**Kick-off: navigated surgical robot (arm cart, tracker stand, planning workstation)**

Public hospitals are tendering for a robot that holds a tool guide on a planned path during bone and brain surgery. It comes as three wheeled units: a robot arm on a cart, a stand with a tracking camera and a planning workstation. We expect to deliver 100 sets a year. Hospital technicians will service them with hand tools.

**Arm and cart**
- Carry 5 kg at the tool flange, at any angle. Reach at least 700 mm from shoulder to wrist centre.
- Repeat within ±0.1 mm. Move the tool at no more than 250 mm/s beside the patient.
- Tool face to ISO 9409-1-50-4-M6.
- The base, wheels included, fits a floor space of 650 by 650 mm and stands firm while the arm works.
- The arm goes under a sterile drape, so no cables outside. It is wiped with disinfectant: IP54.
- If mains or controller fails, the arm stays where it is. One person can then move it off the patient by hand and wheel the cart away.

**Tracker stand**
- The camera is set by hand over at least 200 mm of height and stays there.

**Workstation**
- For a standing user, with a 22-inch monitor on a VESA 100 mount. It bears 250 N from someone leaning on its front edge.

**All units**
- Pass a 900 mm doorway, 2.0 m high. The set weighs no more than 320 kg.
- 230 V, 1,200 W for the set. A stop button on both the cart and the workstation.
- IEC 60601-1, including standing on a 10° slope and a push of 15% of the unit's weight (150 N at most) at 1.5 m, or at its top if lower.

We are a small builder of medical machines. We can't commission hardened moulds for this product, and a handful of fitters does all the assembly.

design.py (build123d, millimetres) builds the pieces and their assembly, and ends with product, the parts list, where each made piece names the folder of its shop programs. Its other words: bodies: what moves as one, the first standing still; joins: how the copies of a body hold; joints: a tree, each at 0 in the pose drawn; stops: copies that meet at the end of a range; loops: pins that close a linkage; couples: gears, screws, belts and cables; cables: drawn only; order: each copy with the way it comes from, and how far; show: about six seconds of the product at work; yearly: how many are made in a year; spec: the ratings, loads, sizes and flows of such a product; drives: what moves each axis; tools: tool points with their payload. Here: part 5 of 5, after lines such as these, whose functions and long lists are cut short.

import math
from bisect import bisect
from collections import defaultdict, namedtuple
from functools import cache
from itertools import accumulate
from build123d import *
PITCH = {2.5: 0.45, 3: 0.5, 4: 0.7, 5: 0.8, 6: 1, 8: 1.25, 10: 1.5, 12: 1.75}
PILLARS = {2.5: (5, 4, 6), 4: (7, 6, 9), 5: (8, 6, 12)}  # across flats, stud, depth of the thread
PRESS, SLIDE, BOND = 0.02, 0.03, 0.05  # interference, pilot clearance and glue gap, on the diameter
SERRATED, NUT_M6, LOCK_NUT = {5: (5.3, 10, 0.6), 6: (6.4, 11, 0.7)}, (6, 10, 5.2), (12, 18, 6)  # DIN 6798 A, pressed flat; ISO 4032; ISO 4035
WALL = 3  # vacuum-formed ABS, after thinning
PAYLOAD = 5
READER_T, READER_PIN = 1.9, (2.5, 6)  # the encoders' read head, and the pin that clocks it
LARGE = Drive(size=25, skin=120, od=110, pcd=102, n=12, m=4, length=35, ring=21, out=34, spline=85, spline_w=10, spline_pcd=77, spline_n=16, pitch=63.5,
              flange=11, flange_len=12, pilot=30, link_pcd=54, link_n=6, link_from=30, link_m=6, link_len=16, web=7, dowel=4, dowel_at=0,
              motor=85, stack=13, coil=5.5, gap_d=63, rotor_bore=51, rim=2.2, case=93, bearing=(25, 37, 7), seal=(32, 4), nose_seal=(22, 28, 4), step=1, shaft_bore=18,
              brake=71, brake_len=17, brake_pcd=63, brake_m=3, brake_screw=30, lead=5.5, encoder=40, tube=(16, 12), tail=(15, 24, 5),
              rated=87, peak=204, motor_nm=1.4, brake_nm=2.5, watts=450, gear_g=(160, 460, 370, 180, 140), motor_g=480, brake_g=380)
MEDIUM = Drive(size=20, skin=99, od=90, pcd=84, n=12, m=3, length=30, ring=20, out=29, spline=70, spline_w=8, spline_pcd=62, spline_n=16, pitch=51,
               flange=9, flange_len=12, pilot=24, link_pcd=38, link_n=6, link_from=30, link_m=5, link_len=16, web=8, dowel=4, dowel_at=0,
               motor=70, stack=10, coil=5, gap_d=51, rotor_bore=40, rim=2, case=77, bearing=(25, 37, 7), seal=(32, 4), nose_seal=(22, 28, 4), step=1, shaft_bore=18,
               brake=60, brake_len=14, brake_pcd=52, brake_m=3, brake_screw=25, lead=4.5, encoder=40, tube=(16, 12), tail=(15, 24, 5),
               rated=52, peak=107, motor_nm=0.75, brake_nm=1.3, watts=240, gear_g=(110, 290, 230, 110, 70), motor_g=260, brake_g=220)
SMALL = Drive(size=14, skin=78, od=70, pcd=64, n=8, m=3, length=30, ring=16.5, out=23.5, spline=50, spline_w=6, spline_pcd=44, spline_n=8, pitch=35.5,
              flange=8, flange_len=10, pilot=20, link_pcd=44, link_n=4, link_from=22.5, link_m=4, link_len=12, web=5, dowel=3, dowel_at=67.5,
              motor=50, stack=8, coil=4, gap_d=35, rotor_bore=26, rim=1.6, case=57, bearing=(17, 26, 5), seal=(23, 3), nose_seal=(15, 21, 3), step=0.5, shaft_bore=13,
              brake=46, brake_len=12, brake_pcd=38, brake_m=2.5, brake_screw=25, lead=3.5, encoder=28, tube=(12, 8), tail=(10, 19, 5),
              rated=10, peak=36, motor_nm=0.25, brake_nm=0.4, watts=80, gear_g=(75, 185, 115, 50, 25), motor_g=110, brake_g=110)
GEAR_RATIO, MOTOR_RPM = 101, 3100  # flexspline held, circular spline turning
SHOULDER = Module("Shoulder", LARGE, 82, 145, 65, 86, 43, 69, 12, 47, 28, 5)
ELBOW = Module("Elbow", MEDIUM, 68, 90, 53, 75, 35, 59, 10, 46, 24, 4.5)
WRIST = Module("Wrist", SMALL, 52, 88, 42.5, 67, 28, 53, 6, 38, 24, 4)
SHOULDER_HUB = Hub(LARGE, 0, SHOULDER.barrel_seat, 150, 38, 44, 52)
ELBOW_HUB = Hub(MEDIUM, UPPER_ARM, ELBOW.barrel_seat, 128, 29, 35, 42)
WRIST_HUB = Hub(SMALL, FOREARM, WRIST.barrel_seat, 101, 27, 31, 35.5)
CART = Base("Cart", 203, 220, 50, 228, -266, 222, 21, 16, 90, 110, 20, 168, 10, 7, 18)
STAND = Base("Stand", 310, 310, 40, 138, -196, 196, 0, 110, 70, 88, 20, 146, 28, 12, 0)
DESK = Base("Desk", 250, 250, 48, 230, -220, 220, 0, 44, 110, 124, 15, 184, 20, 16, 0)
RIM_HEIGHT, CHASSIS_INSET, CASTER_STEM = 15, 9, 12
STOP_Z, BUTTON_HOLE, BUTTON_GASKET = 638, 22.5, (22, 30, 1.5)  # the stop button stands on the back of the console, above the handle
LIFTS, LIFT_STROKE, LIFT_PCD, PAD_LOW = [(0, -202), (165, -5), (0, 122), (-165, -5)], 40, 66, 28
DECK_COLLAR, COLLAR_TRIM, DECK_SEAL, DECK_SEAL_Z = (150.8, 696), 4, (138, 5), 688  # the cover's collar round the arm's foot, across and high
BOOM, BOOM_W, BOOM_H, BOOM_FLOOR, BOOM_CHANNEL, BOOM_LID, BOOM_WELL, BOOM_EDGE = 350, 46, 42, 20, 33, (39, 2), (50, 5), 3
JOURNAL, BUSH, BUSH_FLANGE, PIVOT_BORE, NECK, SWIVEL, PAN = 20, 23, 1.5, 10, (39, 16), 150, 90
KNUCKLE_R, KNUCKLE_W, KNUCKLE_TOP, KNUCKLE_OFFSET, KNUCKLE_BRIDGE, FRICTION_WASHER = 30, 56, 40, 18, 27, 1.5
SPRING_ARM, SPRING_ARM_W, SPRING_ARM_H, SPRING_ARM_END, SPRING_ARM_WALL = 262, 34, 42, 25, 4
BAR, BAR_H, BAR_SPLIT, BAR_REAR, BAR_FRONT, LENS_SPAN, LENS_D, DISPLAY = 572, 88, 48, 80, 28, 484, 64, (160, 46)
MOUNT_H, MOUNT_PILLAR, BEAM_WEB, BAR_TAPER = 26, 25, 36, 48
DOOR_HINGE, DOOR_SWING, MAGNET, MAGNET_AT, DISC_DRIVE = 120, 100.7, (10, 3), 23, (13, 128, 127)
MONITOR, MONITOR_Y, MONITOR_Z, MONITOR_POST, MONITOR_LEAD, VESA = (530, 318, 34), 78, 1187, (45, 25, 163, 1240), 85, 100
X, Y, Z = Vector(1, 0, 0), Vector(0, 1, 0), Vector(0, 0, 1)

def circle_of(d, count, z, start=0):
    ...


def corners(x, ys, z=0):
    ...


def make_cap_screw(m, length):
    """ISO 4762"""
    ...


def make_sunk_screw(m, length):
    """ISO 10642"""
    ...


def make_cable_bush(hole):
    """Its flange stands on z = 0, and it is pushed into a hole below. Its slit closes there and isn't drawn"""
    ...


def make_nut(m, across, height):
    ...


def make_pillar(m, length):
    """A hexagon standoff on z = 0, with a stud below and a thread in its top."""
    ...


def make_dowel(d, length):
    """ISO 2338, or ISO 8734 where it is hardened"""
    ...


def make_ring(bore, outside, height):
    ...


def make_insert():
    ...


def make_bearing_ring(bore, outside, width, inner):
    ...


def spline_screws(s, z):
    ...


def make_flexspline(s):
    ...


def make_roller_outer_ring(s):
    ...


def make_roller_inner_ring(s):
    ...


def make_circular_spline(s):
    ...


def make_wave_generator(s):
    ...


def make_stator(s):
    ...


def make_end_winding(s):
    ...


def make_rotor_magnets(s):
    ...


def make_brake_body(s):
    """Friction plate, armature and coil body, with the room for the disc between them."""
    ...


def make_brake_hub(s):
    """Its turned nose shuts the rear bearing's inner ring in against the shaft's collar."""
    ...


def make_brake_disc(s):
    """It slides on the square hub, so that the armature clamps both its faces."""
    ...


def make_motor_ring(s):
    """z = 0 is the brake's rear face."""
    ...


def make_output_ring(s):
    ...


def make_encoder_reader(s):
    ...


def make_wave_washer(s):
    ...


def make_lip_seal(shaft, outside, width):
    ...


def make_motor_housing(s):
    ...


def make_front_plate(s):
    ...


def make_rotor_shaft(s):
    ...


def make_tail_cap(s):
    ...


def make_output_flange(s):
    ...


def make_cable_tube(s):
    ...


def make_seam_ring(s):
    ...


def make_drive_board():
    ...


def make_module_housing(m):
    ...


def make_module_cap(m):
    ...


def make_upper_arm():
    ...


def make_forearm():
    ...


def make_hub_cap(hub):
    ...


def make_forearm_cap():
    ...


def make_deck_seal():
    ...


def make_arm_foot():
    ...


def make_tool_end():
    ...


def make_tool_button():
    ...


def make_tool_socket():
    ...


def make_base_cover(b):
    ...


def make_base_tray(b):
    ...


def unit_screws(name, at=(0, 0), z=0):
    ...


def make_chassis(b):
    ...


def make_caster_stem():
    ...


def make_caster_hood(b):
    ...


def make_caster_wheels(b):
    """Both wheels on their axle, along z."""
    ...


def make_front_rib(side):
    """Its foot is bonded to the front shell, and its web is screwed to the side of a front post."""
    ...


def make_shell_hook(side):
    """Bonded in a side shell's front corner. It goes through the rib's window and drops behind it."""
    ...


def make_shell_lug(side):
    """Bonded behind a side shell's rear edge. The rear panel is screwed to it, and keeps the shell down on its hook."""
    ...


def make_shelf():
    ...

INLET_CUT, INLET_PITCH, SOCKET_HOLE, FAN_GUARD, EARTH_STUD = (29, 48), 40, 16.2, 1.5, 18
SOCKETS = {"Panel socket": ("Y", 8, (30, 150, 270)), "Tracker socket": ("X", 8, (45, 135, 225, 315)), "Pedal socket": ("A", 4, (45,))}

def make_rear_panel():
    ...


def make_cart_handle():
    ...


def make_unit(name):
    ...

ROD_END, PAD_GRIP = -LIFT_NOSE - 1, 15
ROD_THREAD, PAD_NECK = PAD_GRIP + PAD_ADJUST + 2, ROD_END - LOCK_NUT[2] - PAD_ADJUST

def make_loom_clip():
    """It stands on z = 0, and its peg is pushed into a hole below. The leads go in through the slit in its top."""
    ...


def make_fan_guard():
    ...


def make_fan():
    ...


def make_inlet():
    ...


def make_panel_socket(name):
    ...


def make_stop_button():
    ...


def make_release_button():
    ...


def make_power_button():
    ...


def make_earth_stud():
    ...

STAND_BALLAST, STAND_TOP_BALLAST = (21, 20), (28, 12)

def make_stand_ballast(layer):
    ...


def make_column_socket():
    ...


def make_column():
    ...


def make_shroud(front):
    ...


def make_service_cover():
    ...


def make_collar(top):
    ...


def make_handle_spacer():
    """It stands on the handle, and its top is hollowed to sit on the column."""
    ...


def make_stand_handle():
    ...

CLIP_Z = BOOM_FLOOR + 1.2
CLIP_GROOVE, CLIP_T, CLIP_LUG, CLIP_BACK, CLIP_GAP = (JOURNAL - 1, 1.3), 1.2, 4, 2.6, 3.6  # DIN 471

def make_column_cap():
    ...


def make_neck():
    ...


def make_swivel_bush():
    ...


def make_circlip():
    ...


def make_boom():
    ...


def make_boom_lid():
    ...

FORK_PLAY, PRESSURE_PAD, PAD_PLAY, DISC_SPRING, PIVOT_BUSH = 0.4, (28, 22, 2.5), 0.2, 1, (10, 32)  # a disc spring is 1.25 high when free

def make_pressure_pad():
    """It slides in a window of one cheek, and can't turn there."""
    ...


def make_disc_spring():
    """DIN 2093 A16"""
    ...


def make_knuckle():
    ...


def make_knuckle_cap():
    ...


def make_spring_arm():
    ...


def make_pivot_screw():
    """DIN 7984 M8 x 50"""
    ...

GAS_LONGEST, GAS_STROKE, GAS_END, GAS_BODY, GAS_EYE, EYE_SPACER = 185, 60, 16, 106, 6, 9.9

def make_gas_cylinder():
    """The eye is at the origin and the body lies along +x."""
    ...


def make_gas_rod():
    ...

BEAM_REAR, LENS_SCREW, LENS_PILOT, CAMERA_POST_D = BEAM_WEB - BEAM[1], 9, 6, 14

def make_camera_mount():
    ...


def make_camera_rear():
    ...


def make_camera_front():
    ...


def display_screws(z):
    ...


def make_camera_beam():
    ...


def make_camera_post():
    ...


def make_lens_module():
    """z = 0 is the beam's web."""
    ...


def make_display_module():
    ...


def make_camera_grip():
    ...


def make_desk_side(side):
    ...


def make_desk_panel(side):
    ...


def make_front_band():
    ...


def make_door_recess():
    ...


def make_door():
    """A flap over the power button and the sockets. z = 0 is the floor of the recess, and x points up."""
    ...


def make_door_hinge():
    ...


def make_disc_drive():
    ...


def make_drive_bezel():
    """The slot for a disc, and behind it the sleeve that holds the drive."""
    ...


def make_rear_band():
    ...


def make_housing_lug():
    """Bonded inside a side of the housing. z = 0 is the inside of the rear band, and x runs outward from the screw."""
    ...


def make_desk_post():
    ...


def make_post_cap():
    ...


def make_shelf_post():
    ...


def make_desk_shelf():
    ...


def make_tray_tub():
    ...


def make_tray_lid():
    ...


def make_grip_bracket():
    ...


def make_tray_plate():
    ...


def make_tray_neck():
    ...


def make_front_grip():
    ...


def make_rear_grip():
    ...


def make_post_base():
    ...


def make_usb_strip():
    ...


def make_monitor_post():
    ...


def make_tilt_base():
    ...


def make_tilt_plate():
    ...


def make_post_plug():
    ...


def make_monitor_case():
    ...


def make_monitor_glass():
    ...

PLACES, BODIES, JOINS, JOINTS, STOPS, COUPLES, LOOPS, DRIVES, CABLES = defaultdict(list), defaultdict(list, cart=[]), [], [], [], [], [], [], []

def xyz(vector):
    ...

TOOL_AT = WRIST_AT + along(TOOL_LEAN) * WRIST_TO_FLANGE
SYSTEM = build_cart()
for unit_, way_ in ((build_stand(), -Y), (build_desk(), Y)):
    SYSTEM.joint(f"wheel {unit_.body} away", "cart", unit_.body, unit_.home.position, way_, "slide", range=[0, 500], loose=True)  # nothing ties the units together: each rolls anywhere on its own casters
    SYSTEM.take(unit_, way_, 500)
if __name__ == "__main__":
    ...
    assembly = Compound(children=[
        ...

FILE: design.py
        *[at * make_front_rib(-1) for at in PLACES["Left front rib"]],  # Left front rib
        *[at * make_shell_hook(1) for at in PLACES["Right shell hook"]],  # Right shell hook
        *[at * make_shell_hook(-1) for at in PLACES["Left shell hook"]],  # Left shell hook
        *[at * make_shell_lug(1) for at in PLACES["Right shell lug"]],  # Right shell lug
        *[at * make_shell_lug(-1) for at in PLACES["Left shell lug"]],  # Left shell lug
        *[at * make_cap_screw(5, 25) for at in PLACES["Cap screw M5x25"]],  # Cap screw M5x25
        *[at * make_module_housing(SHOULDER) for at in PLACES["Shoulder housing"]],  # Shoulder housing
        *[at * make_motor_housing(LARGE) for at in PLACES["Motor housing 25"]],  # Motor housing 25
        *[at * make_bearing_ring(*LARGE.bearing, inner=True) for at in PLACES["Bearing 6805 inner ring"]],  # Bearing 6805 inner ring
        *[at * make_bearing_ring(*LARGE.bearing, inner=False) for at in PLACES["Bearing 6805 outer ring"]],  # Bearing 6805 outer ring
        *[at * make_stator(LARGE) for at in PLACES["Stator 25"]],  # Stator 25
        *[at * make_end_winding(LARGE) for at in PLACES["End winding 25"]],  # End winding 25
        *[at * make_rotor_shaft(LARGE) for at in PLACES["Rotor shaft 25"]],  # Rotor shaft 25
        *[at * make_rotor_magnets(LARGE) for at in PLACES["Rotor magnets 25"]],  # Rotor magnets 25
        *[at * make_wave_washer(LARGE) for at in PLACES["Wave washer 37"]],  # Wave washer 37
        *[at * make_front_plate(LARGE) for at in PLACES["Front plate 25"]],  # Front plate 25
        *[at * make_lip_seal(LARGE.bearing[0], *LARGE.seal) for at in PLACES["Lip seal 25"]],  # Lip seal 25
        *[at * make_flexspline(LARGE) for at in PLACES["Flexspline 25"]],  # Flexspline 25
        *[at * make_roller_outer_ring(LARGE) for at in PLACES["Roller outer ring 25"]],  # Roller outer ring 25
        *[at * make_roller_inner_ring(LARGE) for at in PLACES["Roller inner ring 25"]],  # Roller inner ring 25
        *[at * make_circular_spline(LARGE) for at in PLACES["Circular spline 25"]],  # Circular spline 25
        *[at * make_wave_generator(LARGE) for at in PLACES["Wave generator 25"]],  # Wave generator 25
        *[at * make_cap_screw(3, 20) for at in PLACES["Cap screw M3x20"]],  # Cap screw M3x20
        *[at * make_brake_body(LARGE) for at in PLACES["Brake body 25"]],  # Brake body 25
        *[at * make_brake_disc(LARGE) for at in PLACES["Brake disc 25"]],  # Brake disc 25
        *[at * make_brake_hub(LARGE) for at in PLACES["Brake hub 25"]],  # Brake hub 25
        *[at * make_motor_ring(LARGE) for at in PLACES["Motor encoder ring 25"]],  # Motor encoder ring 25
        *[at * make_output_flange(LARGE) for at in PLACES["Output flange 25"]],  # Output flange 25
        *[at * make_lip_seal(*LARGE.nose_seal) for at in PLACES["Lip seal 22"]],  # Lip seal 22
        *[at * make_cable_tube(LARGE) for at in PLACES["Cable tube 25"]],  # Cable tube 25
        *[at * make_dowel(4, 14) for at in PLACES["Dowel 4x14"]],  # Dowel 4x14
        *[at * make_cap_screw(4, 12) for at in PLACES["Cap screw M4x12"]],  # Cap screw M4x12
        *[at * make_output_ring(LARGE) for at in PLACES["Output encoder ring 25"]],  # Output encoder ring 25
        *[at * make_tail_cap(LARGE) for at in PLACES["Tail cap 25"]],  # Tail cap 25
        *[at * make_dowel(*READER_PIN) for at in PLACES["Dowel 2.5x6"]],  # Dowel 2.5x6
        *[at * make_encoder_reader(LARGE) for at in PLACES["Encoder reader 25"]],  # Encoder reader 25
        *[at * make_bearing_ring(*LARGE.tail, inner=True) for at in PLACES["Bearing 6802 inner ring"]],  # Bearing 6802 inner ring
        *[at * make_bearing_ring(*LARGE.tail, inner=False) for at in PLACES["Bearing 6802 outer ring"]],  # Bearing 6802 outer ring
        *[at * make_cap_screw(3, 30) for at in PLACES["Cap screw M3x30"]],  # Cap screw M3x30
        *[at * make_seam_ring(LARGE) for at in PLACES["Seam ring 25"]],  # Seam ring 25
        *[at * make_cap_screw(4, 35) for at in PLACES["Cap screw M4x35"]],  # Cap screw M4x35
        *[at * make_drive_board() for at in PLACES["Drive board"]],  # Drive board
        *[at * make_pillar(2.5, 45) for at in PLACES["Pillar M2.5x45"]],  # Pillar M2.5x45
        *[at * make_pillar(2.5, 25) for at in PLACES["Pillar M2.5x25"]],  # Pillar M2.5x25
        *[at * make_cap_screw(2.5, 6) for at in PLACES["Cap screw M2.5x6"]],  # Cap screw M2.5x6
        *[at * make_module_cap(SHOULDER) for at in PLACES["Shoulder cap"]],  # Shoulder cap
        *[at * make_cap_screw(3, 10) for at in PLACES["Cap screw M3x10"]],  # Cap screw M3x10
        *[at * make_arm_foot() for at in PLACES["Arm foot"]],  # Arm foot
        *[at * make_deck_seal() for at in PLACES["Deck seal"]],  # Deck seal
        *[at * make_cap_screw(6, 16) for at in PLACES["Cap screw M6x16"]],  # Cap screw M6x16
        *[at * make_upper_arm() for at in PLACES["Upper arm"]],  # Upper arm
        *[at * make_hub_cap(SHOULDER_HUB) for at in PLACES["Shoulder hub cap"]],  # Shoulder hub cap
        *[at * make_cap_screw(3, 8) for at in PLACES["Cap screw M3x8"]],  # Cap screw M3x8
        *[at * make_module_housing(ELBOW) for at in PLACES["Elbow housing"]],  # Elbow housing
        *[at * make_motor_housing(MEDIUM) for at in PLACES["Motor housing 20"]],  # Motor housing 20
        *[at * make_stator(MEDIUM) for at in PLACES["Stator 20"]],  # Stator 20
        *[at * make_end_winding(MEDIUM) for at in PLACES["End winding 20"]],  # End winding 20
        *[at * make_rotor_shaft(MEDIUM) for at in PLACES["Rotor shaft 20"]],  # Rotor shaft 20
        *[at * make_rotor_magnets(MEDIUM) for at in PLACES["Rotor magnets 20"]],  # Rotor magnets 20
        *[at * make_front_plate(MEDIUM) for at in PLACES["Front plate 20"]],  # Front plate 20
        *[at * make_flexspline(MEDIUM) for at in PLACES["Flexspline 20"]],  # Flexspline 20
        *[at * make_roller_outer_ring(MEDIUM) for at in PLACES["Roller outer ring 20"]],  # Roller outer ring 20
        *[at * make_roller_inner_ring(MEDIUM) for at in PLACES["Roller inner ring 20"]],  # Roller inner ring 20
        *[at * make_circular_spline(MEDIUM) for at in PLACES["Circular spline 20"]],  # Circular spline 20
        *[at * make_wave_generator(MEDIUM) for at in PLACES["Wave generator 20"]],  # Wave generator 20
        *[at * make_brake_body(MEDIUM) for at in PLACES["Brake body 20"]],  # Brake body 20
        *[at * make_brake_disc(MEDIUM) for at in PLACES["Brake disc 20"]],  # Brake disc 20
        *[at * make_brake_hub(MEDIUM) for at in PLACES["Brake hub 20"]],  # Brake hub 20
        *[at * make_motor_ring(MEDIUM) for at in PLACES["Motor encoder ring 20"]],  # Motor encoder ring 20
        *[at * make_output_flange(MEDIUM) for at in PLACES["Output flange 20"]],  # Output flange 20
        *[at * make_cable_tube(MEDIUM) for at in PLACES["Cable tube 20"]],  # Cable tube 20
        *[at * make_dowel(4, 16) for at in PLACES["Dowel 4x16"]],  # Dowel 4x16
        *[at * make_cap_screw(3, 12) for at in PLACES["Cap screw M3x12"]],  # Cap screw M3x12
        *[at * make_output_ring(MEDIUM) for at in PLACES["Output encoder ring 20"]],  # Output encoder ring 20
        *[at * make_tail_cap(MEDIUM) for at in PLACES["Tail cap 20"]],  # Tail cap 20
        *[at * make_encoder_reader(MEDIUM) for at in PLACES["Encoder reader 20"]],  # Encoder reader 20
        *[at * make_cap_screw(3, 25) for at in PLACES["Cap screw M3x25"]],  # Cap screw M3x25
        *[at * make_seam_ring(MEDIUM) for at in PLACES["Seam ring 20"]],  # Seam ring 20
        *[at * make_module_cap(ELBOW) for at in PLACES["Elbow cap"]],  # Elbow cap
        *[at * make_hub_cap(ELBOW_HUB) for at in PLACES["Elbow hub cap"]],  # Elbow hub cap
        *[at * make_forearm() for at in PLACES["Forearm"]],  # Forearm
        *[at * make_forearm_cap() for at in PLACES["Forearm cap"]],  # Forearm cap
        *[at * make_module_housing(WRIST) for at in PLACES["Wrist housing"]],  # Wrist housing
        *[at * make_motor_housing(SMALL) for at in PLACES["Motor housing 14"]],  # Motor housing 14
        *[at * make_bearing_ring(*SMALL.bearing, inner=True) for at in PLACES["Bearing 6803 inner ring"]],  # Bearing 6803 inner ring
        *[at * make_bearing_ring(*SMALL.bearing, inner=False) for at in PLACES["Bearing 6803 outer ring"]],  # Bearing 6803 outer ring
        *[at * make_stator(SMALL) for at in PLACES["Stator 14"]],  # Stator 14
        *[at * make_end_winding(SMALL) for at in PLACES["End winding 14"]],  # End winding 14
        *[at * make_rotor_shaft(SMALL) for at in PLACES["Rotor shaft 14"]],  # Rotor shaft 14
        *[at * make_rotor_magnets(SMALL) for at in PLACES["Rotor magnets 14"]],  # Rotor magnets 14
        *[at * make_wave_washer(SMALL) for at in PLACES["Wave washer 26"]],  # Wave washer 26
        *[at * make_front_plate(SMALL) for at in PLACES["Front plate 14"]],  # Front plate 14
        *[at * make_lip_seal(SMALL.bearing[0], *SMALL.seal) for at in PLACES["Lip seal 17"]],  # Lip seal 17
        *[at * make_flexspline(SMALL) for at in PLACES["Flexspline 14"]],  # Flexspline 14
        *[at * make_roller_outer_ring(SMALL) for at in PLACES["Roller outer ring 14"]],  # Roller outer ring 14
        *[at * make_roller_inner_ring(SMALL) for at in PLACES["Roller inner ring 14"]],  # Roller inner ring 14
        *[at * make_circular_spline(SMALL) for at in PLACES["Circular spline 14"]],  # Circular spline 14
        *[at * make_wave_generator(SMALL) for at in PLACES["Wave generator 14"]],  # Wave generator 14
        *[at * make_brake_body(SMALL) for at in PLACES["Brake body 14"]],  # Brake body 14
        *[at * make_brake_disc(SMALL) for at in PLACES["Brake disc 14"]],  # Brake disc 14
        *[at * make_brake_hub(SMALL) for at in PLACES["Brake hub 14"]],  # Brake hub 14
        *[at * make_motor_ring(SMALL) for at in PLACES["Motor encoder ring 14"]],  # Motor encoder ring 14
        *[at * make_output_flange(SMALL) for at in PLACES["Output flange 14"]],  # Output flange 14
        *[at * make_lip_seal(*SMALL.nose_seal) for at in PLACES["Lip seal 15"]],  # Lip seal 15
        *[at * make_cable_tube(SMALL) for at in PLACES["Cable tube 14"]],  # Cable tube 14
        *[at * make_dowel(3, 10) for at in PLACES["Dowel 3x10"]],  # Dowel 3x10
        *[at * make_output_ring(SMALL) for at in PLACES["Output encoder ring 14"]],  # Output encoder ring 14
        *[at * make_tail_cap(SMALL) for at in PLACES["Tail cap 14"]],  # Tail cap 14
        *[at * make_encoder_reader(SMALL) for at in PLACES["Encoder reader 14"]],  # Encoder reader 14
        *[at * make_bearing_ring(*SMALL.tail, inner=True) for at in PLACES["Bearing 6800 inner ring"]],  # Bearing 6800 inner ring
        *[at * make_bearing_ring(*SMALL.tail, inner=False) for at in PLACES["Bearing 6800 outer ring"]],  # Bearing 6800 outer ring
        *[at * make_cap_screw(2.5, 25) for at in PLACES["Cap screw M2.5x25"]],  # Cap screw M2.5x25
        *[at * make_seam_ring(SMALL) for at in PLACES["Seam ring 14"]],  # Seam ring 14
        *[at * make_module_cap(WRIST) for at in PLACES["Wrist cap"]],  # Wrist cap
        *[at * make_hub_cap(WRIST_HUB) for at in PLACES["Wrist hub cap"]],  # Wrist hub cap
        *[at * make_tool_end() for at in PLACES["Tool end"]],  # Tool end
        *[at * make_tool_socket() for at in PLACES["Tool socket"]],  # Tool socket
        *[at * make_tool_button() for at in PLACES["Free-drive button"]],  # Free-drive button

        *[at * make_cap_screw(8, 30) for at in PLACES["Cap screw M8x30"]],  # Cap screw M8x30
        *[at * make_shelf() for at in PLACES["Shelf"]],  # Shelf
        *[at * make_unit("Robot controller") for at in PLACES["Robot controller"]],  # Robot controller
        *[at * make_cap_screw(4, 10) for at in PLACES["Cap screw M4x10"]],  # Cap screw M4x10
        *[at * make_unit("Arm supply") for at in PLACES["Arm supply"]],  # Arm supply
        *[at * make_unit("Mains filter") for at in PLACES["Mains filter"]],  # Mains filter
        *[at * make_unit("Logic supply") for at in PLACES["Logic supply"]],  # Logic supply
        *[at * make_unit("Brake chopper") for at in PLACES["Brake chopper"]],  # Brake chopper
        *[at * make_unit("Cart battery") for at in PLACES["Cart battery"]],  # Cart battery
        *[at * make_unit("Contactor") for at in PLACES["Contactor"]],  # Contactor
        *[at * make_unit("Release supply") for at in PLACES["Release supply"]],  # Release supply
        *[at * make_loom_clip() for at in PLACES["Loom clip"]],  # Loom clip
        *[at * make_rear_panel() for at in PLACES["Rear panel"]],  # Rear panel
        *[at * make_cart_handle() for at in PLACES["Cart handle"]],  # Cart handle
        *[at * make_cap_screw(6, 12) for at in PLACES["Cap screw M6x12"]],  # Cap screw M6x12
        *[at * make_fan() for at in PLACES["Fan"]],  # Fan
        *[at * make_fan_guard() for at in PLACES["Fan guard"]],  # Fan guard
        *[at * make_nut(4, 7, 3.2) for at in PLACES["Nut M4"]],  # Nut M4
        *[at * make_inlet() for at in PLACES["Mains inlet"]],  # Mains inlet
        *[at * make_cap_screw(3, 6) for at in PLACES["Cap screw M3x6"]],  # Cap screw M3x6
        *[at * make_stop_button() for at in PLACES["Stop button"]],  # Stop button
        *[at * make_ring(*BUTTON_GASKET) for at in PLACES["Button gasket"]],  # Button gasket
        *[at * make_release_button() for at in PLACES["Release button"]],  # Release button
        *[at * make_nut(22, 27, 3) for at in PLACES["Panel nut M22"]],  # Panel nut M22
        *[at * make_panel_socket("Panel socket") for at in PLACES["Panel socket"]],  # Panel socket
        *[at * make_panel_socket("Pedal socket") for at in PLACES["Pedal socket"]],  # Pedal socket
        *[at * make_panel_socket("Tracker socket") for at in PLACES["Tracker socket"]],  # Tracker socket
        *[at * make_nut(16, 19, 3) for at in PLACES["Panel nut M16"]],  # Panel nut M16
        *[at * make_earth_stud() for at in PLACES["Earth stud"]],  # Earth stud
        *[at * make_nut(*NUT_M6) for at in PLACES["Nut M6"]],  # Nut M6
        *[at * make_chassis(STAND) for at in PLACES["Stand chassis"]],  # Stand chassis
        *[at * make_column_socket() for at in PLACES["Column socket"]],  # Column socket
        *[at * make_cap_screw(8, 25) for at in PLACES["Cap screw M8x25"]],  # Cap screw M8x25
        *[at * make_stand_ballast(STAND_BALLAST) for at in PLACES["Stand ballast"]],  # Stand ballast
        *[at * make_stand_ballast(STAND_TOP_BALLAST) for at in PLACES["Stand top ballast"]],  # Stand top ballast
        *[at * make_base_tray(STAND) for at in PLACES["Stand base tray"]],  # Stand base tray
        *[at * make_caster_stem() for at in PLACES["Stand caster stem"]],  # Stand caster stem
        *[at * make_caster_hood(STAND) for at in PLACES["Stand caster hood"]],  # Stand caster hood
        *[at * make_caster_wheels(STAND) for at in PLACES["Stand caster wheels"]],  # Stand caster wheels
        *[at * make_base_cover(STAND) for at in PLACES["Stand base cover"]],  # Stand base cover
        *[at * make_column() for at in PLACES["Column"]],  # Column
        *[at * make_cable_bush(16) for at in PLACES["Cable bush 16"]],  # Cable bush 16
        *[at * make_shroud(True) for at in PLACES["Front shroud"]],  # Front shroud
        *[at * make_shroud(False) for at in PLACES["Rear shroud"]],  # Rear shroud
        *[at * make_pillar(5, 25) for at in PLACES["Pillar M5x25"]],  # Pillar M5x25
        *[at * make_service_cover() for at in PLACES["Service cover"]],  # Service cover
        *[at * make_collar(False) for at in PLACES["Collar apron"]],  # Collar apron
        *[at * make_collar(True) for at in PLACES["Collar saddle"]],  # Collar saddle
        *[at * make_handle_spacer() for at in PLACES["Handle spacer"]],  # Handle spacer
        *[at * make_cap_screw(6, 55) for at in PLACES["Cap screw M6x55"]],  # Cap screw M6x55
        *[at * make_stand_handle() for at in PLACES["Stand handle"]],  # Stand handle
        *[at * make_column_cap() for at in PLACES["Column cap"]],  # Column cap
        *[at * make_boom() for at in PLACES["Boom"]],  # Boom
        *[at * make_swivel_bush() for at in PLACES["Swivel bush"]],  # Swivel bush
        *[at * make_ring(JOURNAL + 0.2, 28, CLIP_Z + CLIP_GROOVE[1] - CLIP_T - BOOM_FLOOR) for at in PLACES["Swivel spring washer"]],  # Swivel spring washer
        *[at * make_circlip() for at in PLACES["Circlip"]],  # Circlip
        *[at * make_spring_arm() for at in PLACES["Spring arm"]],  # Spring arm
        *[at * make_gas_cylinder() for at in PLACES["Gas spring cylinder"]],  # Gas spring cylinder
        *[at * make_gas_rod() for at in PLACES["Gas spring rod"]],  # Gas spring rod
        *[at * make_ring(6.2, 10, EYE_SPACER) for at in PLACES["Eye spacer"]],  # Eye spacer
        *[at * make_dowel(6, 32) for at in PLACES["Dowel 6x32"]],  # Dowel 6x32
        *[at * make_ring(10.2, 14, SPRING_ARM_W - 2 * SPRING_ARM_WALL) for at in PLACES["Pivot spacer"]],  # Pivot spacer
        *[at * make_ring(8.05, PIVOT_BUSH[0] + 2 * PRESS, PIVOT_BUSH[1]) for at in PLACES["Pivot bush"]],  # Pivot bush
        *[at * make_ring(8.1, 26, FRICTION_WASHER) for at in PLACES["Friction washer"]],  # Friction washer
        *[at * make_knuckle() for at in PLACES["Knuckle"]],  # Knuckle
        *[at * make_pressure_pad() for at in PLACES["Pressure pad"]],  # Pressure pad
        *[at * make_disc_spring() for at in PLACES["Disc spring"]],  # Disc spring
        *[at * make_pivot_screw() for at in PLACES["Pivot screw"]],  # Pivot screw
        *[at * make_dowel(6, 55) for at in PLACES["Hardened dowel 6x55"]],  # Hardened dowel 6x55
        *[at * make_knuckle_cap() for at in PLACES["Knuckle cap"]],  # Knuckle cap
        *[at * make_neck() for at in PLACES["Neck"]],  # Neck
        *[at * make_dowel(5, 16) for at in PLACES["Hardened dowel 5x16"]],  # Hardened dowel 5x16
        *[at * make_camera_rear() for at in PLACES["Camera rear shell"]],  # Camera rear shell
        *[at * make_camera_grip() for at in PLACES["Camera grip"]],  # Camera grip
        *[at * make_insert() for at in PLACES["Insert M4"]],  # Insert M4
        *[at * make_camera_beam() for at in PLACES["Camera beam"]],  # Camera beam
        *[at * make_lens_module() for at in PLACES["Lens module"]],  # Lens module
        *[at * make_display_module() for at in PLACES["Display module"]],  # Display module
        *[at * make_ring(5.3, 30, BEAM_REAR - BAR_SPLIT + BAR_REAR - WALL) for at in PLACES["Shell spacer"]],  # Shell spacer
        *[at * make_camera_post() for at in PLACES["Camera post"]],  # Camera post
        *[at * make_cap_screw(5, 80) for at in PLACES["Cap screw M5x80"]],  # Cap screw M5x80
        *[at * make_pillar(4, MOUNT_PILLAR) for at in PLACES["Pillar M4x25"]],  # Pillar M4x25
        *[at * make_camera_front() for at in PLACES["Camera front shell"]],  # Camera front shell
        *[at * make_camera_mount() for at in PLACES["Camera mount"]],  # Camera mount
        *[at * make_boom_lid() for at in PLACES["Boom lid"]],  # Boom lid
        *[at * make_chassis(DESK) for at in PLACES["Desk chassis"]],  # Desk chassis
        *[at * make_desk_post() for at in PLACES["Desk post"]],  # Desk post
        *[at * make_post_cap() for at in PLACES["Post cap"]],  # Post cap
        *[at * make_cable_bush(22) for at in PLACES["Cable bush 22"]],  # Cable bush 22
        *[at * make_base_tray(DESK) for at in PLACES["Desk base tray"]],  # Desk base tray
        *[at * make_caster_stem() for at in PLACES["Desk caster stem"]],  # Desk caster stem
        *[at * make_caster_hood(DESK) for at in PLACES["Desk caster hood"]],  # Desk caster hood
        *[at * make_caster_wheels(DESK) for at in PLACES["Desk caster wheels"]],  # Desk caster wheels
        *[at * make_pillar(5, 42) for at in PLACES["Pillar M5x42"]],  # Pillar M5x42
        *[at * make_base_cover(DESK) for at in PLACES["Desk base cover"]],  # Desk base cover
        *[at * make_unit("Backup supply") for at in PLACES["Backup supply"]],  # Backup supply
        *[at * make_cap_screw(4, 20) for at in PLACES["Cap screw M4x20"]],  # Cap screw M4x20
        *[at * make_cap_screw(10, 90) for at in PLACES["Cap screw M10x90"]],  # Cap screw M10x90
        *[at * make_shelf_post() for at in PLACES["Shelf post"]],  # Shelf post
        *[at * make_cap_screw(6, 25) for at in PLACES["Cap screw M6x25"]],  # Cap screw M6x25
        *[at * make_desk_shelf() for at in PLACES["Desk shelf"]],  # Desk shelf
        *[at * make_unit("Computer") for at in PLACES["Computer"]],  # Computer
        *[at * make_front_band() for at in PLACES["Front band"]],  # Front band
        *[at * make_door_recess() for at in PLACES["Door recess"]],  # Door recess
        *[at * make_power_button() for at in PLACES["Power button"]],  # Power button
        *[at * make_door() for at in PLACES["Door"]],  # Door
        *[at * make_drive_bezel() for at in PLACES["Drive bezel"]],  # Drive bezel
        *[at * make_disc_drive() for at in PLACES["Disc drive"]],  # Disc drive
        *[at * make_ring(0, *MAGNET) for at in PLACES["Magnet"]],  # Magnet
        *[at * make_door_hinge() for at in PLACES["Door hinge"]],  # Door hinge
        *[at * make_dowel(3, 30) for at in PLACES["Dowel 3x30"]],  # Dowel 3x30
        *[at * make_housing_lug() for at in PLACES["Housing lug"]],  # Housing lug
        *[at * make_desk_side(1) for at in PLACES["Right desk side"]],  # Right desk side
        *[at * make_desk_panel(1) for at in PLACES["Right desk panel"]],  # Right desk panel
        *[at * make_desk_side(-1) for at in PLACES["Left desk side"]],  # Left desk side
        *[at * make_desk_panel(-1) for at in PLACES["Left desk panel"]],  # Left desk panel
        *[at * make_pillar(5, 60) for at in PLACES["Pillar M5x60"]],  # Pillar M5x60
        *[at * make_rear_band() for at in PLACES["Rear band"]],  # Rear band
        *[at * make_nut(3, 5.5, 2.4) for at in PLACES["Nut M3"]],  # Nut M3
        *[at * make_tray_tub() for at in PLACES["Tray tub"]],  # Tray tub
        *[at * make_tray_neck() for at in PLACES["Tray neck"]],  # Tray neck
        *[at * make_front_grip() for at in PLACES["Front grip"]],  # Front grip
        *[at * make_rear_grip() for at in PLACES["Rear grip"]],  # Rear grip
        *[at * make_grip_bracket() for at in PLACES["Grip bracket"]],  # Grip bracket
        *[at * make_tray_plate() for at in PLACES["Tray plate"]],  # Tray plate
        *[at * make_pillar(5, 56) for at in PLACES["Pillar M5x56"]],  # Pillar M5x56
        *[at * make_cap_screw(5, 20) for at in PLACES["Cap screw M5x20"]],  # Cap screw M5x20
        *[at * make_monitor_post() for at in PLACES["Monitor post"]],  # Monitor post
        *[at * make_sunk_screw(4, 16) for at in PLACES["Countersunk screw M4x16"]],  # Countersunk screw M4x16
        *[at * make_tray_lid() for at in PLACES["Tray lid"]],  # Tray lid
        *[at * make_post_base() for at in PLACES["Post base"]],  # Post base
        *[at * make_usb_strip() for at in PLACES["USB strip"]],  # USB strip
        *[at * make_post_plug() for at in PLACES["Post plug"]],  # Post plug
        *[at * make_tilt_base() for at in PLACES["Tilt base"]],  # Tilt base
        *[at * make_tilt_plate() for at in PLACES["Tilt plate"]],  # Tilt plate
        *[at * make_monitor_case() for at in PLACES["Monitor case"]],  # Monitor case
        *[at * make_monitor_glass() for at in PLACES["Monitor glass"]],  # Monitor glass
    ])

# ================================================================ product
WHITE, SLATE, GREY = "#eeeeec", "#4a526b", "#a9adb3"
ALLOY, STEEL, CAST, SHEET_ALLOY = "aluminium 6061-T6", "mild steel S235", "aluminium A356", "aluminium 5052-H32"
PIECES = {}


def made(material, finish, *names):
    for name in names:
        PIECES[name] = {"folder": name.lower().replace(" ", "_"), "material": material, "finish": finish}


def bought(name, what, material=None, grams=None, finish=None, threads=()):
    words = {"bought": what, "material": material, "grams": grams and round(grams, 1), "finish": finish, "threads": list(threads)}
    PIECES[name] = {key: value for key, value in words.items() if value}


def thread(male, d, at, way, length, pitch=None):
    return {"male": male, "d": d, "pitch": pitch or PITCH[d], "from": xyz(Vector(at)), "to": xyz(Vector(at) + way * length)}


def tapped(d, points, way, length):
    return [thread(False, d, p, way, length) for p in points]


made(CAST, WHITE + " paint", "Shoulder housing", "Elbow housing", "Wrist housing", "Upper arm", "Forearm")
made("resin", SLATE + " paint", "Shoulder cap", "Elbow cap", "Wrist cap", "Shoulder hub cap", "Elbow hub cap", "Wrist hub cap", "Forearm cap")
made("resin", WHITE + " paint", "Knuckle cap", "Drive bezel")
made("PETG", SLATE + " paint", "Collar saddle", "Collar apron", "Tray neck", "Front grip")
made("PETG", WHITE + " paint", "Door", "Post base", "Camera grip")
made("PETG", WHITE + " plastic", "Door hinge", "Housing lug")
made("ABS", SLATE + " plastic", "Top cover", "Skirt", "Right side insert", "Left side insert", "Arch panel", "Cart base tray", "Stand base tray", "Desk base tray", "Right desk panel", "Left desk panel", "Tray tub")
made("ABS", WHITE + " plastic", "Right side shell", "Left side shell", "Front shell", "Cart base cover", "Stand base cover", "Desk base cover", "Front shroud", "Rear shroud", "Camera rear shell", "Camera front shell",
     "Right desk side", "Left desk side", "Front band", "Door recess", "Tray lid", "Boom lid", "Service cover")
made("ABS", "black plastic", "Cover block", "Camera post")
made(ALLOY, SLATE + " paint", "Arm foot", "Tool end", "Column cap")
made(ALLOY, WHITE + " paint", "Column", "Boom", "Spring arm", "Knuckle", "Neck", "Camera mount", "Monitor post")
made(ALLOY, "aluminium", "Column socket", "Shelf post", "Handle spacer", "Camera beam")
made("stainless steel 304", "steel", "Pressure pad")
made(SHEET_ALLOY, "aluminium", "Shelf", "Desk shelf", "Tray plate", "Grip bracket")
made(SHEET_ALLOY, WHITE + " paint", "Rear panel", "Rear band")
made(SHEET_ALLOY, SLATE + " paint", "Stand handle", "Cart handle", "Rear grip")
made(STEEL, "dark grey paint", "Cart chassis", "Frame post", "Arm plate", "Ballast", "Keel", "Stand ballast", "Stand chassis", "Desk chassis", "Desk post", "Post cap")
made("FR4", "green plastic", "Drive board")

for s in (LARGE, MEDIUM, SMALL):
    made(ALLOY, "aluminium", *(f"{name} {s.size}" for name in ("Motor housing", "Front plate", "Tail cap", "Cable tube")))
    made("aluminium 7075-T6", "aluminium", f"Output flange {s.size}")
    made("alloy steel 42CrMo4", "blackened steel", f"Rotor shaft {s.size}")
    made("acetal (POM)", SLATE + " plastic", f"Seam ring {s.size}")
    gear = f"strain wave reducer with crossed roller bearing, high-torque simple hollow unit, size {s.size}, ratio 100"
    for name, grams in zip(("Flexspline", "Roller outer ring", "Roller inner ring", "Circular spline", "Wave generator"), s.gear_g):
        bought(f"{name} {s.size}", gear, "bearing steel 100Cr6", grams, "steel", tapped(s.m, spline_screws(s, s.out), -Z, s.spline_w) * (name == "Circular spline"))
    motor = f"{s.motor} x {s.stack}, 48 V {s.watts} W, {s.motor_nm} N m, {MOTOR_RPM} rpm"
    bought(f"Stator {s.size}", "frameless motor stator " + motor, "electrical steel M270-35A", 0.46 * s.motor_g, "blackened steel")
    bought(f"End winding {s.size}", "frameless motor stator " + motor, "copper", 0.13 * s.motor_g, "copper")
    bought(f"Rotor magnets {s.size}", "frameless motor rotor " + motor, "steel C45", 0.28 * s.motor_g, "steel")
    for name, share in (("Brake body", 0.915), ("Brake disc", 0.06), ("Brake hub", 0.025)):
        bought(f"{name} {s.size}", f"spring-applied brake {s.brake}, 24 V 8 W, {s.brake_nm} N m", "steel C45", share * s.brake_g, "blackened steel")
    bought(f"Motor encoder ring {s.size}", f"magnetic encoder ring {s.encoder}, 17 bit", "stainless steel 430", 0.4 * s.encoder, "black plastic")
    bought(f"Output encoder ring {s.size}", f"magnetic encoder ring {s.tail[0]} bore, 19 bit absolute", "stainless steel 430", 0.15 * s.encoder, "black plastic")
    bought(f"Encoder reader {s.size}", f"dual encoder read head {s.reader} with battery-free turn counter, 5 V 0.6 W", "FR4", 0.12 * s.encoder, "green plastic")
    for seal in ((s.bearing[0], *s.seal), s.nose_seal):
        bought(f"Lip seal {seal[0]}", "shaft seal {} x {} x {}, NBR".format(*seal), "rubber NBR", 1.5, "black rubber")
    bought(f"Wave washer {s.bearing[1]}", f"wave spring washer for a bearing of {s.bearing[1]}, 50 N", "spring steel", 1, "steel")
made("PETG", "black plastic", *(f"{hand} {name}" for name in ("front rib", "shell hook", "shell lug") for hand in ("Right", "Left")))
made(STEEL, "dark grey paint", "Stand top ballast")

# Threads in metal take a medium thread locker, which also seals the holes that open into a reducer.
for name in PLACES:
    kind, _, size = name.rpartition(" ")
    if kind in ("Cap screw", "Countersunk screw", "Dowel", "Nut", "Insert"):
        bought(name, {"Cap screw": "ISO4762 {}", "Countersunk screw": "ISO10642 {}", "Dowel": "ISO2338 {}", "Nut": "ISO4032 {}", "Insert": "INSERT {}x8"}[kind].format(size))
    elif kind == "Hardened dowel":
        bought(name, "hardened dowel pin {} m6 x {}, steel, ISO 8734".format(*size.split("x")), "bearing steel 100Cr6", None, "steel")
    elif kind == "Cable bush":
        bought(name, f"push-in cable bush, slit to go round a lead with its plugs on, for a {size} mm hole, nylon", "PA6", int(size) / 20, "black plastic")
    elif kind.startswith("Bearing"):
        bought(name, "BEARING " + name.split()[1])
    elif kind == "Pillar":
        m, length = map(float, size[1:].split("x"))
        across, stud, depth = PILLARS[m]
        bought(name, f"male-female hexagon standoff {size} + {stud}, brass", "brass C360", None, "brass", [thread(True, m, (0, 0, 0), -Z, stud), thread(False, m, (0, 0, length), -Z, depth)])

for b in (CART, STAND, DESK):
    caster = f"twin-wheel medical castor {b.wheel} with brake, M12 stem, 100 kg"
    bought(f"{b.name} caster stem", caster, "steel C45", 80, "zinc steel", [thread(True, CASTER_STEM, (0, 0, 0), Z, 12)])
    bought(f"{b.name} caster hood", caster, "PA6", 1.6 * b.wheel, "#c9ccd0 plastic")
    bought(f"{b.name} caster wheels", caster, "PA6", 3.6 * b.wheel, GREY + " plastic")

for name, what, grams in (("Robot controller", "six-axis robot controller with safety inputs and four 2 A motor outputs on a feed of their own, 24 V 160 W", 2600), ("Arm supply", "enclosed power supply 230 V to 48 V 600 W, 12.5 A", 1500),
                          ("Brake chopper", "shunt regulator for a 48 V bus with braking resistor and 4700 uF, clamps at 54 V, 20 A peak", 450),
                          ("Cart battery", "24 V DC backup module, LiFePO4 battery 2.5 Ah with charger, protection and thermistor, 10 A", 850),
                          ("Logic supply", "enclosed power supply 230 V to 24 V 240 W, 10 A", 650), ("Mains filter", "medical mains filter 250 V 10 A", 160),
                          ("Contactor", "two-channel safety contactor with off-delay relay and terminal strip, coil 24 V; two poles 24 V 8 A that open at once, and one of 48 V 32 A and one of 24 V that open 0.3 s later", 380),
                          ("Release supply", "enclosed isolated converter 24 V to 24 V 60 W, 2.5 A, with remote on/off", 290),
                          ("Backup supply", "uninterruptible power supply 230 V 600 VA with its protected battery, remote on/off input and USB port", 7500),
                          ("Computer", "industrial computer 230 V 200 W with two network ports, one with PoE, and 24 V outputs for fan and monitor", 5200)):
    bought(name, what, "aluminium 5052-H32", grams, "grey paint", tapped(4, unit_screws(name), Z, 10))
bought("Isolation transformer", "potted toroidal medical isolation transformer 230 V 1000 VA with thermal cut-out", "copper", 7800, "black plastic")
LIFT = f"electric linear actuator with a self-locking screw and limit switches, 24 V 30 W, 1000 N, 10 mm/s, stroke {LIFT_STROKE}"
bought("Lift case", LIFT, "aluminium 6061-T6", 1100, "aluminium")
bought("Lift rod", LIFT, "stainless steel 304", 500, "steel", tapped(12, [(0, 0, ROD_END)], Z, ROD_THREAD))
bought("Foot pad", "rubber-faced machine foot 42, steel stem M12 with a hexagon", "PA6", 90, "black plastic", [thread(True, 12, (0, 0, PAD_NECK), Z, ROD_END + PAD_GRIP - PAD_NECK)])
bought("Lock nut M12", "thin hexagon nut M12, ISO 4035", "steel C45", 9, "zinc steel", tapped(12, [(0, 0, 0)], Z, LOCK_NUT[2]))
bought("Fan guard", "wire finger guard 120", "steel DC01", 40, "nickel")
bought("Loom clip", "push-in wire saddle 30 x 24 for a 5 mm hole, nylon", "PA6", 1, "white plastic")
bought("Fan", "fan 120 x 25, 24 V 3 W", "PBT-GF30", 160, "black plastic")
bought("Mains inlet", "IEC C14 inlet with switch and two fuses T 6.3 A, 250 V", "PA6", 45, "black plastic")
bought("Stop button", "emergency stop button 22, two NC contacts, 24 V", "PA6", 60, "#c0281e plastic", [thread(True, 22, (0, 0, 0), -Z, 12, 1)])
bought("Button gasket", "sealing washer 22 x 30 x 1.5, silicone", "silicone", 0.6, "black rubber")
bought("Release button", "guarded latching push button 22, three changeover contacts, 24 V 6 A", "PA6", 40, "#e0b020 plastic", [thread(True, 22, (0, 0, 0), -Z, 12, 1)])
bought("Power button", "flat sealed push button 22, one NO contact, 24 V", "stainless steel 304", 30, "steel", [thread(True, 22, (0, 0, 0), -Z, 12, 1)])
bought("Deck seal", "O-ring {} x {}, silicone, 40 Shore A".format(*DECK_SEAL), "silicone", 10, "black rubber")
for name, (coding, poles, _) in SOCKETS.items():
    bought(name, f"M12 panel socket, {coding}-coded, {poles} poles, M16 thread", "brass C360", 25, "nickel", [thread(True, 16, (0, 0, 0), -Z, 10, 1.5)])
for m, pitch in ((16, 1.5), (22, 1)):
    bought(f"Panel nut M{m}", f"panel nut M{m} x {pitch}", "brass C360", m / 5, "nickel", [thread(False, m, (0, 0, 0), Z, 3, pitch)])
bought("Earth stud", "equipotential earth stud DIN 42801, M6", "brass C360", 12, "nickel", [thread(True, 6, (0, 0, 0), -Z, EARTH_STUD)])
for m, name in ((5, "Ring terminal"), (6, "Ring terminal M6")):
    bought(name, f"tinned copper cable lug with a flat palm, M{m}, 2.5 mm2", "copper", 1, "tin")
    bought(f"Serrated washer M{m}", f"serrated lock washer DIN 6798 A {SERRATED[m][0]}", "steel C45", 0.3, "zinc steel")
bought("Tool socket", "M8 panel socket, 4 poles, 60 V 3 A", "brass C360", 6, "nickel", [thread(True, 8, (0, 0, 0), -Z, 5, 1)])
bought("Free-drive button", "sealed push button M8, 24 V", "brass C360", 6, "black plastic", [thread(True, 8, (0, 0, 0), -Z, 5, 1)])

bought("Swivel bush", "flanged wrapped bronze bush 20 x 23 x 21.5, flange 30, greased", "phosphor bronze", 23, "bronze")
bought("Swivel spring washer", "wave spring washer 20 x 28, 300 N", "spring steel", 2, "steel")
bought("Circlip", "shaft circlip DIN 471 20 x 1.2, groove 19 x 1.3", "spring steel", 1.3, "blackened spring steel")
bought("Friction washer", "friction washer 8 x 26 x 1.5", "phenolic laminate", 1, "dark grey plastic")
bought("Pivot spacer", "spacer sleeve 10.2 x 14 x 26", "stainless steel 304", 15, "steel")
bought("Pivot bush", "plain bronze bush 8 x 10 x 32, greased", "phosphor bronze", 8, "bronze")
bought("Disc spring", "disc spring washer DIN 2093 A16, 16 x 8.2 x 0.9, free height 1.25, 1 kN", "spring steel", 1, "blackened spring steel")
bought("Eye spacer", f"nylon spacer sleeve 6.2 x 10 x {EYE_SPACER}", "PA6", 1, "white plastic")
bought("Shell spacer", "spacer washer 5.3 x 30 x 5, ABS", "ABS", 4, "black plastic")
bought("Pivot screw", "low-head socket screw DIN 7984 M8x50 with locking patch", "bolt steel 23MnB4", 22, "zinc steel", [thread(True, 8, (0, 0, -50), Z, 22)])
for name, grams in (("Gas spring cylinder", 60), ("Gas spring rod", 25)):
    bought(name, "gas spring with eyes 6/15, stroke 60, length 185, 400 N", "steel C45", grams, "blackened steel")
bought("Lens module", "near-infrared camera with emitter ring, 12 V 3 W", "aluminium 6061-T6", 190, "black plastic", tapped(3, circle_of(2 * LENS_SCREW, 2, 0, 90), Z, 8))
bought("Display module", "tracker processor with display and colour camera, PoE 48 V 12 W", "PC-ABS", 260, "black plastic", tapped(3, display_screws(0), Z, 8))
bought("USB strip", "panel hub with four USB sockets and a USB-C lead, 5 V", "ABS", 25, "black plastic")
bought("Disc drive", "slim slot-loading DVD drive, USB, 5 V 5 W", "steel DC01", 170, "steel")
bought("Magnet", "neodymium disc magnet 10 x 3", "steel C45", 1.8, "nickel")
bought("Post plug", "round tube plug 25", "LDPE", 6, WHITE + " plastic")
bought("Tilt base", "VESA 100 tilt mount with torque hinge, 6 N m", "steel DC01", 90, "black paint")
bought("Tilt plate", "VESA 100 tilt mount with torque hinge, 6 N m", "steel DC01", 300, "black paint")
bought("Monitor case", "medical touch monitor 22 inch, USB-C video, 24 V 35 W", "PC-ABS", 3900, WHITE + " plastic", tapped(4, corners(VESA / 2, (-VESA / 2, VESA / 2)), Z, 9))
bought("Monitor glass", "medical touch monitor 22 inch, USB-C video, 24 V 35 W", "glass", 700, "#0c1226 plastic")

product = {
    "name": "Navigated surgical robot: arm cart, tracker stand and workstation",
    "yearly": 100,
    "pieces": PIECES,
    "bodies": dict(BODIES),
    "joins": JOINS,
    "joints": JOINTS,
    "stops": STOPS,
    "loops": LOOPS,
    "couples": COUPLES,
    # Level and with its payload, the arm asks 100 N m of the shoulder. As in other arms of this class, that is over the size 25 gear's 87 at 2000 rpm,
    # under the 140 that it may carry on average and the 106 that the motor gives all day, and half of its peak. On the feet the controller holds the tool to 250 mm/s.
    "drives": DRIVES,
    "tools": [{"on": "Tool end-1", "at": xyz(TOOL_AT), "payload_kg": PAYLOAD}],
    # Cart, 230 V 4 A: inlet with switch and fuses, filter, isolation transformer, then both supplies. Mains leads have three cores.
    # Protective earth: from each inlet straight to a screw of its own in the chassis. The equipotential stud, which also bonds the rear panel, has a second lead and screw. The stand has no mains.
    # 48 V 12.5 A, for the motors only: arm supply, contactor, brake chopper, then the red cable from board to board. The controller keeps the arm within 600 W, driving and braking.
    # The red cable has four FEP cores, two to a pole, each on a Micro-Fit contact of its own: 0.75 mm2 up to the elbow, for 6.3 A on contacts of 8.5 A, and 0.25 mm2 on to the wrist's 160 W.
    # The chopper is on the arm's side of the contactor, so it takes what the motors give back after a stop too.
    # 24 V 10 A: logic supply, then the cart's battery, which feeds the controller, the boards' logic and encoders (never cut) and the contactor; the fan hangs on the supply.
    # Stop, category 1: the buttons of cart and workstation lie in series in both channels of the contactor. The workstation's comes by four poles of the link and the yellow lead from its socket.
    # The rails of brakes (2 A) and feet (5 A) open at once, and the 48 V and gate enable (5 mA) 0.3 s later, whatever the software does. So the motors hold the arm until the brakes have it.
    # A suppressor across each brake coil lets it discharge against 40 V, which closes the brake in about 20 ms.
    # Release: two guarded buttons latch, and each breaks the stop loop. The first puts the release supply and the feet on the battery, and moves the base's brake rail over to that supply,
    # which gives minus 24 V only while the hand that moves the arm presses the free-drive button. The second moves the rail of the other five brakes over too.
    # The coils then draw through their transistors' body diodes, without controller, bus or boards' logic.
    # The pedal draws the feet up; with the controller dead, a spanner screws their pads up.
    # Each drive board feeds the two drives of its module: motor (orange; 3 x 1.5 mm2 PTFE for the 17 A peak of size 25), brake (blue, 24 V) and encoders (grey, 5 V).
    # All leads are sleeved where they pass through metal. They are threaded with their contacts crimped on, which then click into keyed, latching housings.
    # The green cable starts at the contactor's terminal strip. The blue one brings the bus there from the controller, and takes back the feet's rail, a safety contact and the free-drive signal.
    # The green cable carries the logic and enable rails, both brake rails, their return and the CAN bus, ended with 120 ohms in its last plug.
    # The base's brake rail ends at the shoulder's board; in the plugs of the other two boards, a bridge puts both brakes on the common rail.
    # The tool's two leads are loose pairs of fine-stranded PTFE wire, without a jacket, which wind round each other as the tool rolls.
    # The free-drive button's pair runs on in the green cable, and the tool socket takes 48 V through a 1 A fuse in its lead; splices and fuse aren't drawn
    # Workstation, 230 V 2 A: inlet, filter, isolation transformer and backup supply, then the computer, which feeds monitor, fan, disc drive and both hubs through plugs under 14 across.
    # The power button behind the door switches the backup supply's output, which first shuts the computer down over a USB lead.
    # Tracker, 48 V 0.4 A: power over the network cable from the computer; the processor feeds both cameras with 12 V.
    # The workstation's two sockets take the leads from the stand (X-coded) and the cart (Y-coded), which are unplugged here, like the mains cords and the pedal (A-coded).
    "cables": CABLES,
    "order": SYSTEM.steps,
    "show": [{"move": {f"foot {k}": PAD_LOW for k in range(1, 5)} | {"boom swivel": 20, "camera lift": -15, "camera tilt": 15, "camera pan": 15}, "seconds": 2},
             {"move": {"base": 35, "shoulder": 55, "elbow": 20, "forearm roll": 30, "wrist": -35, "tool roll": 90}, "seconds": 1.5},
             {"move": {"base": -25, "shoulder": 70, "elbow": 0, "forearm roll": -25, "wrist": -20, "tool roll": -60}, "seconds": 1.4},
             {"move": {"base": 0, "shoulder": 0, "elbow": 0, "forearm roll": 0, "wrist": 0, "tool roll": 0}, "seconds": 1.4}],
    "spec": {"grams": 258000, "volts": 230, "watts": 1200, "mates": [["Tool end-1", "PCD 50"], ["Tilt plate-1", "VESA 100"]]},
}
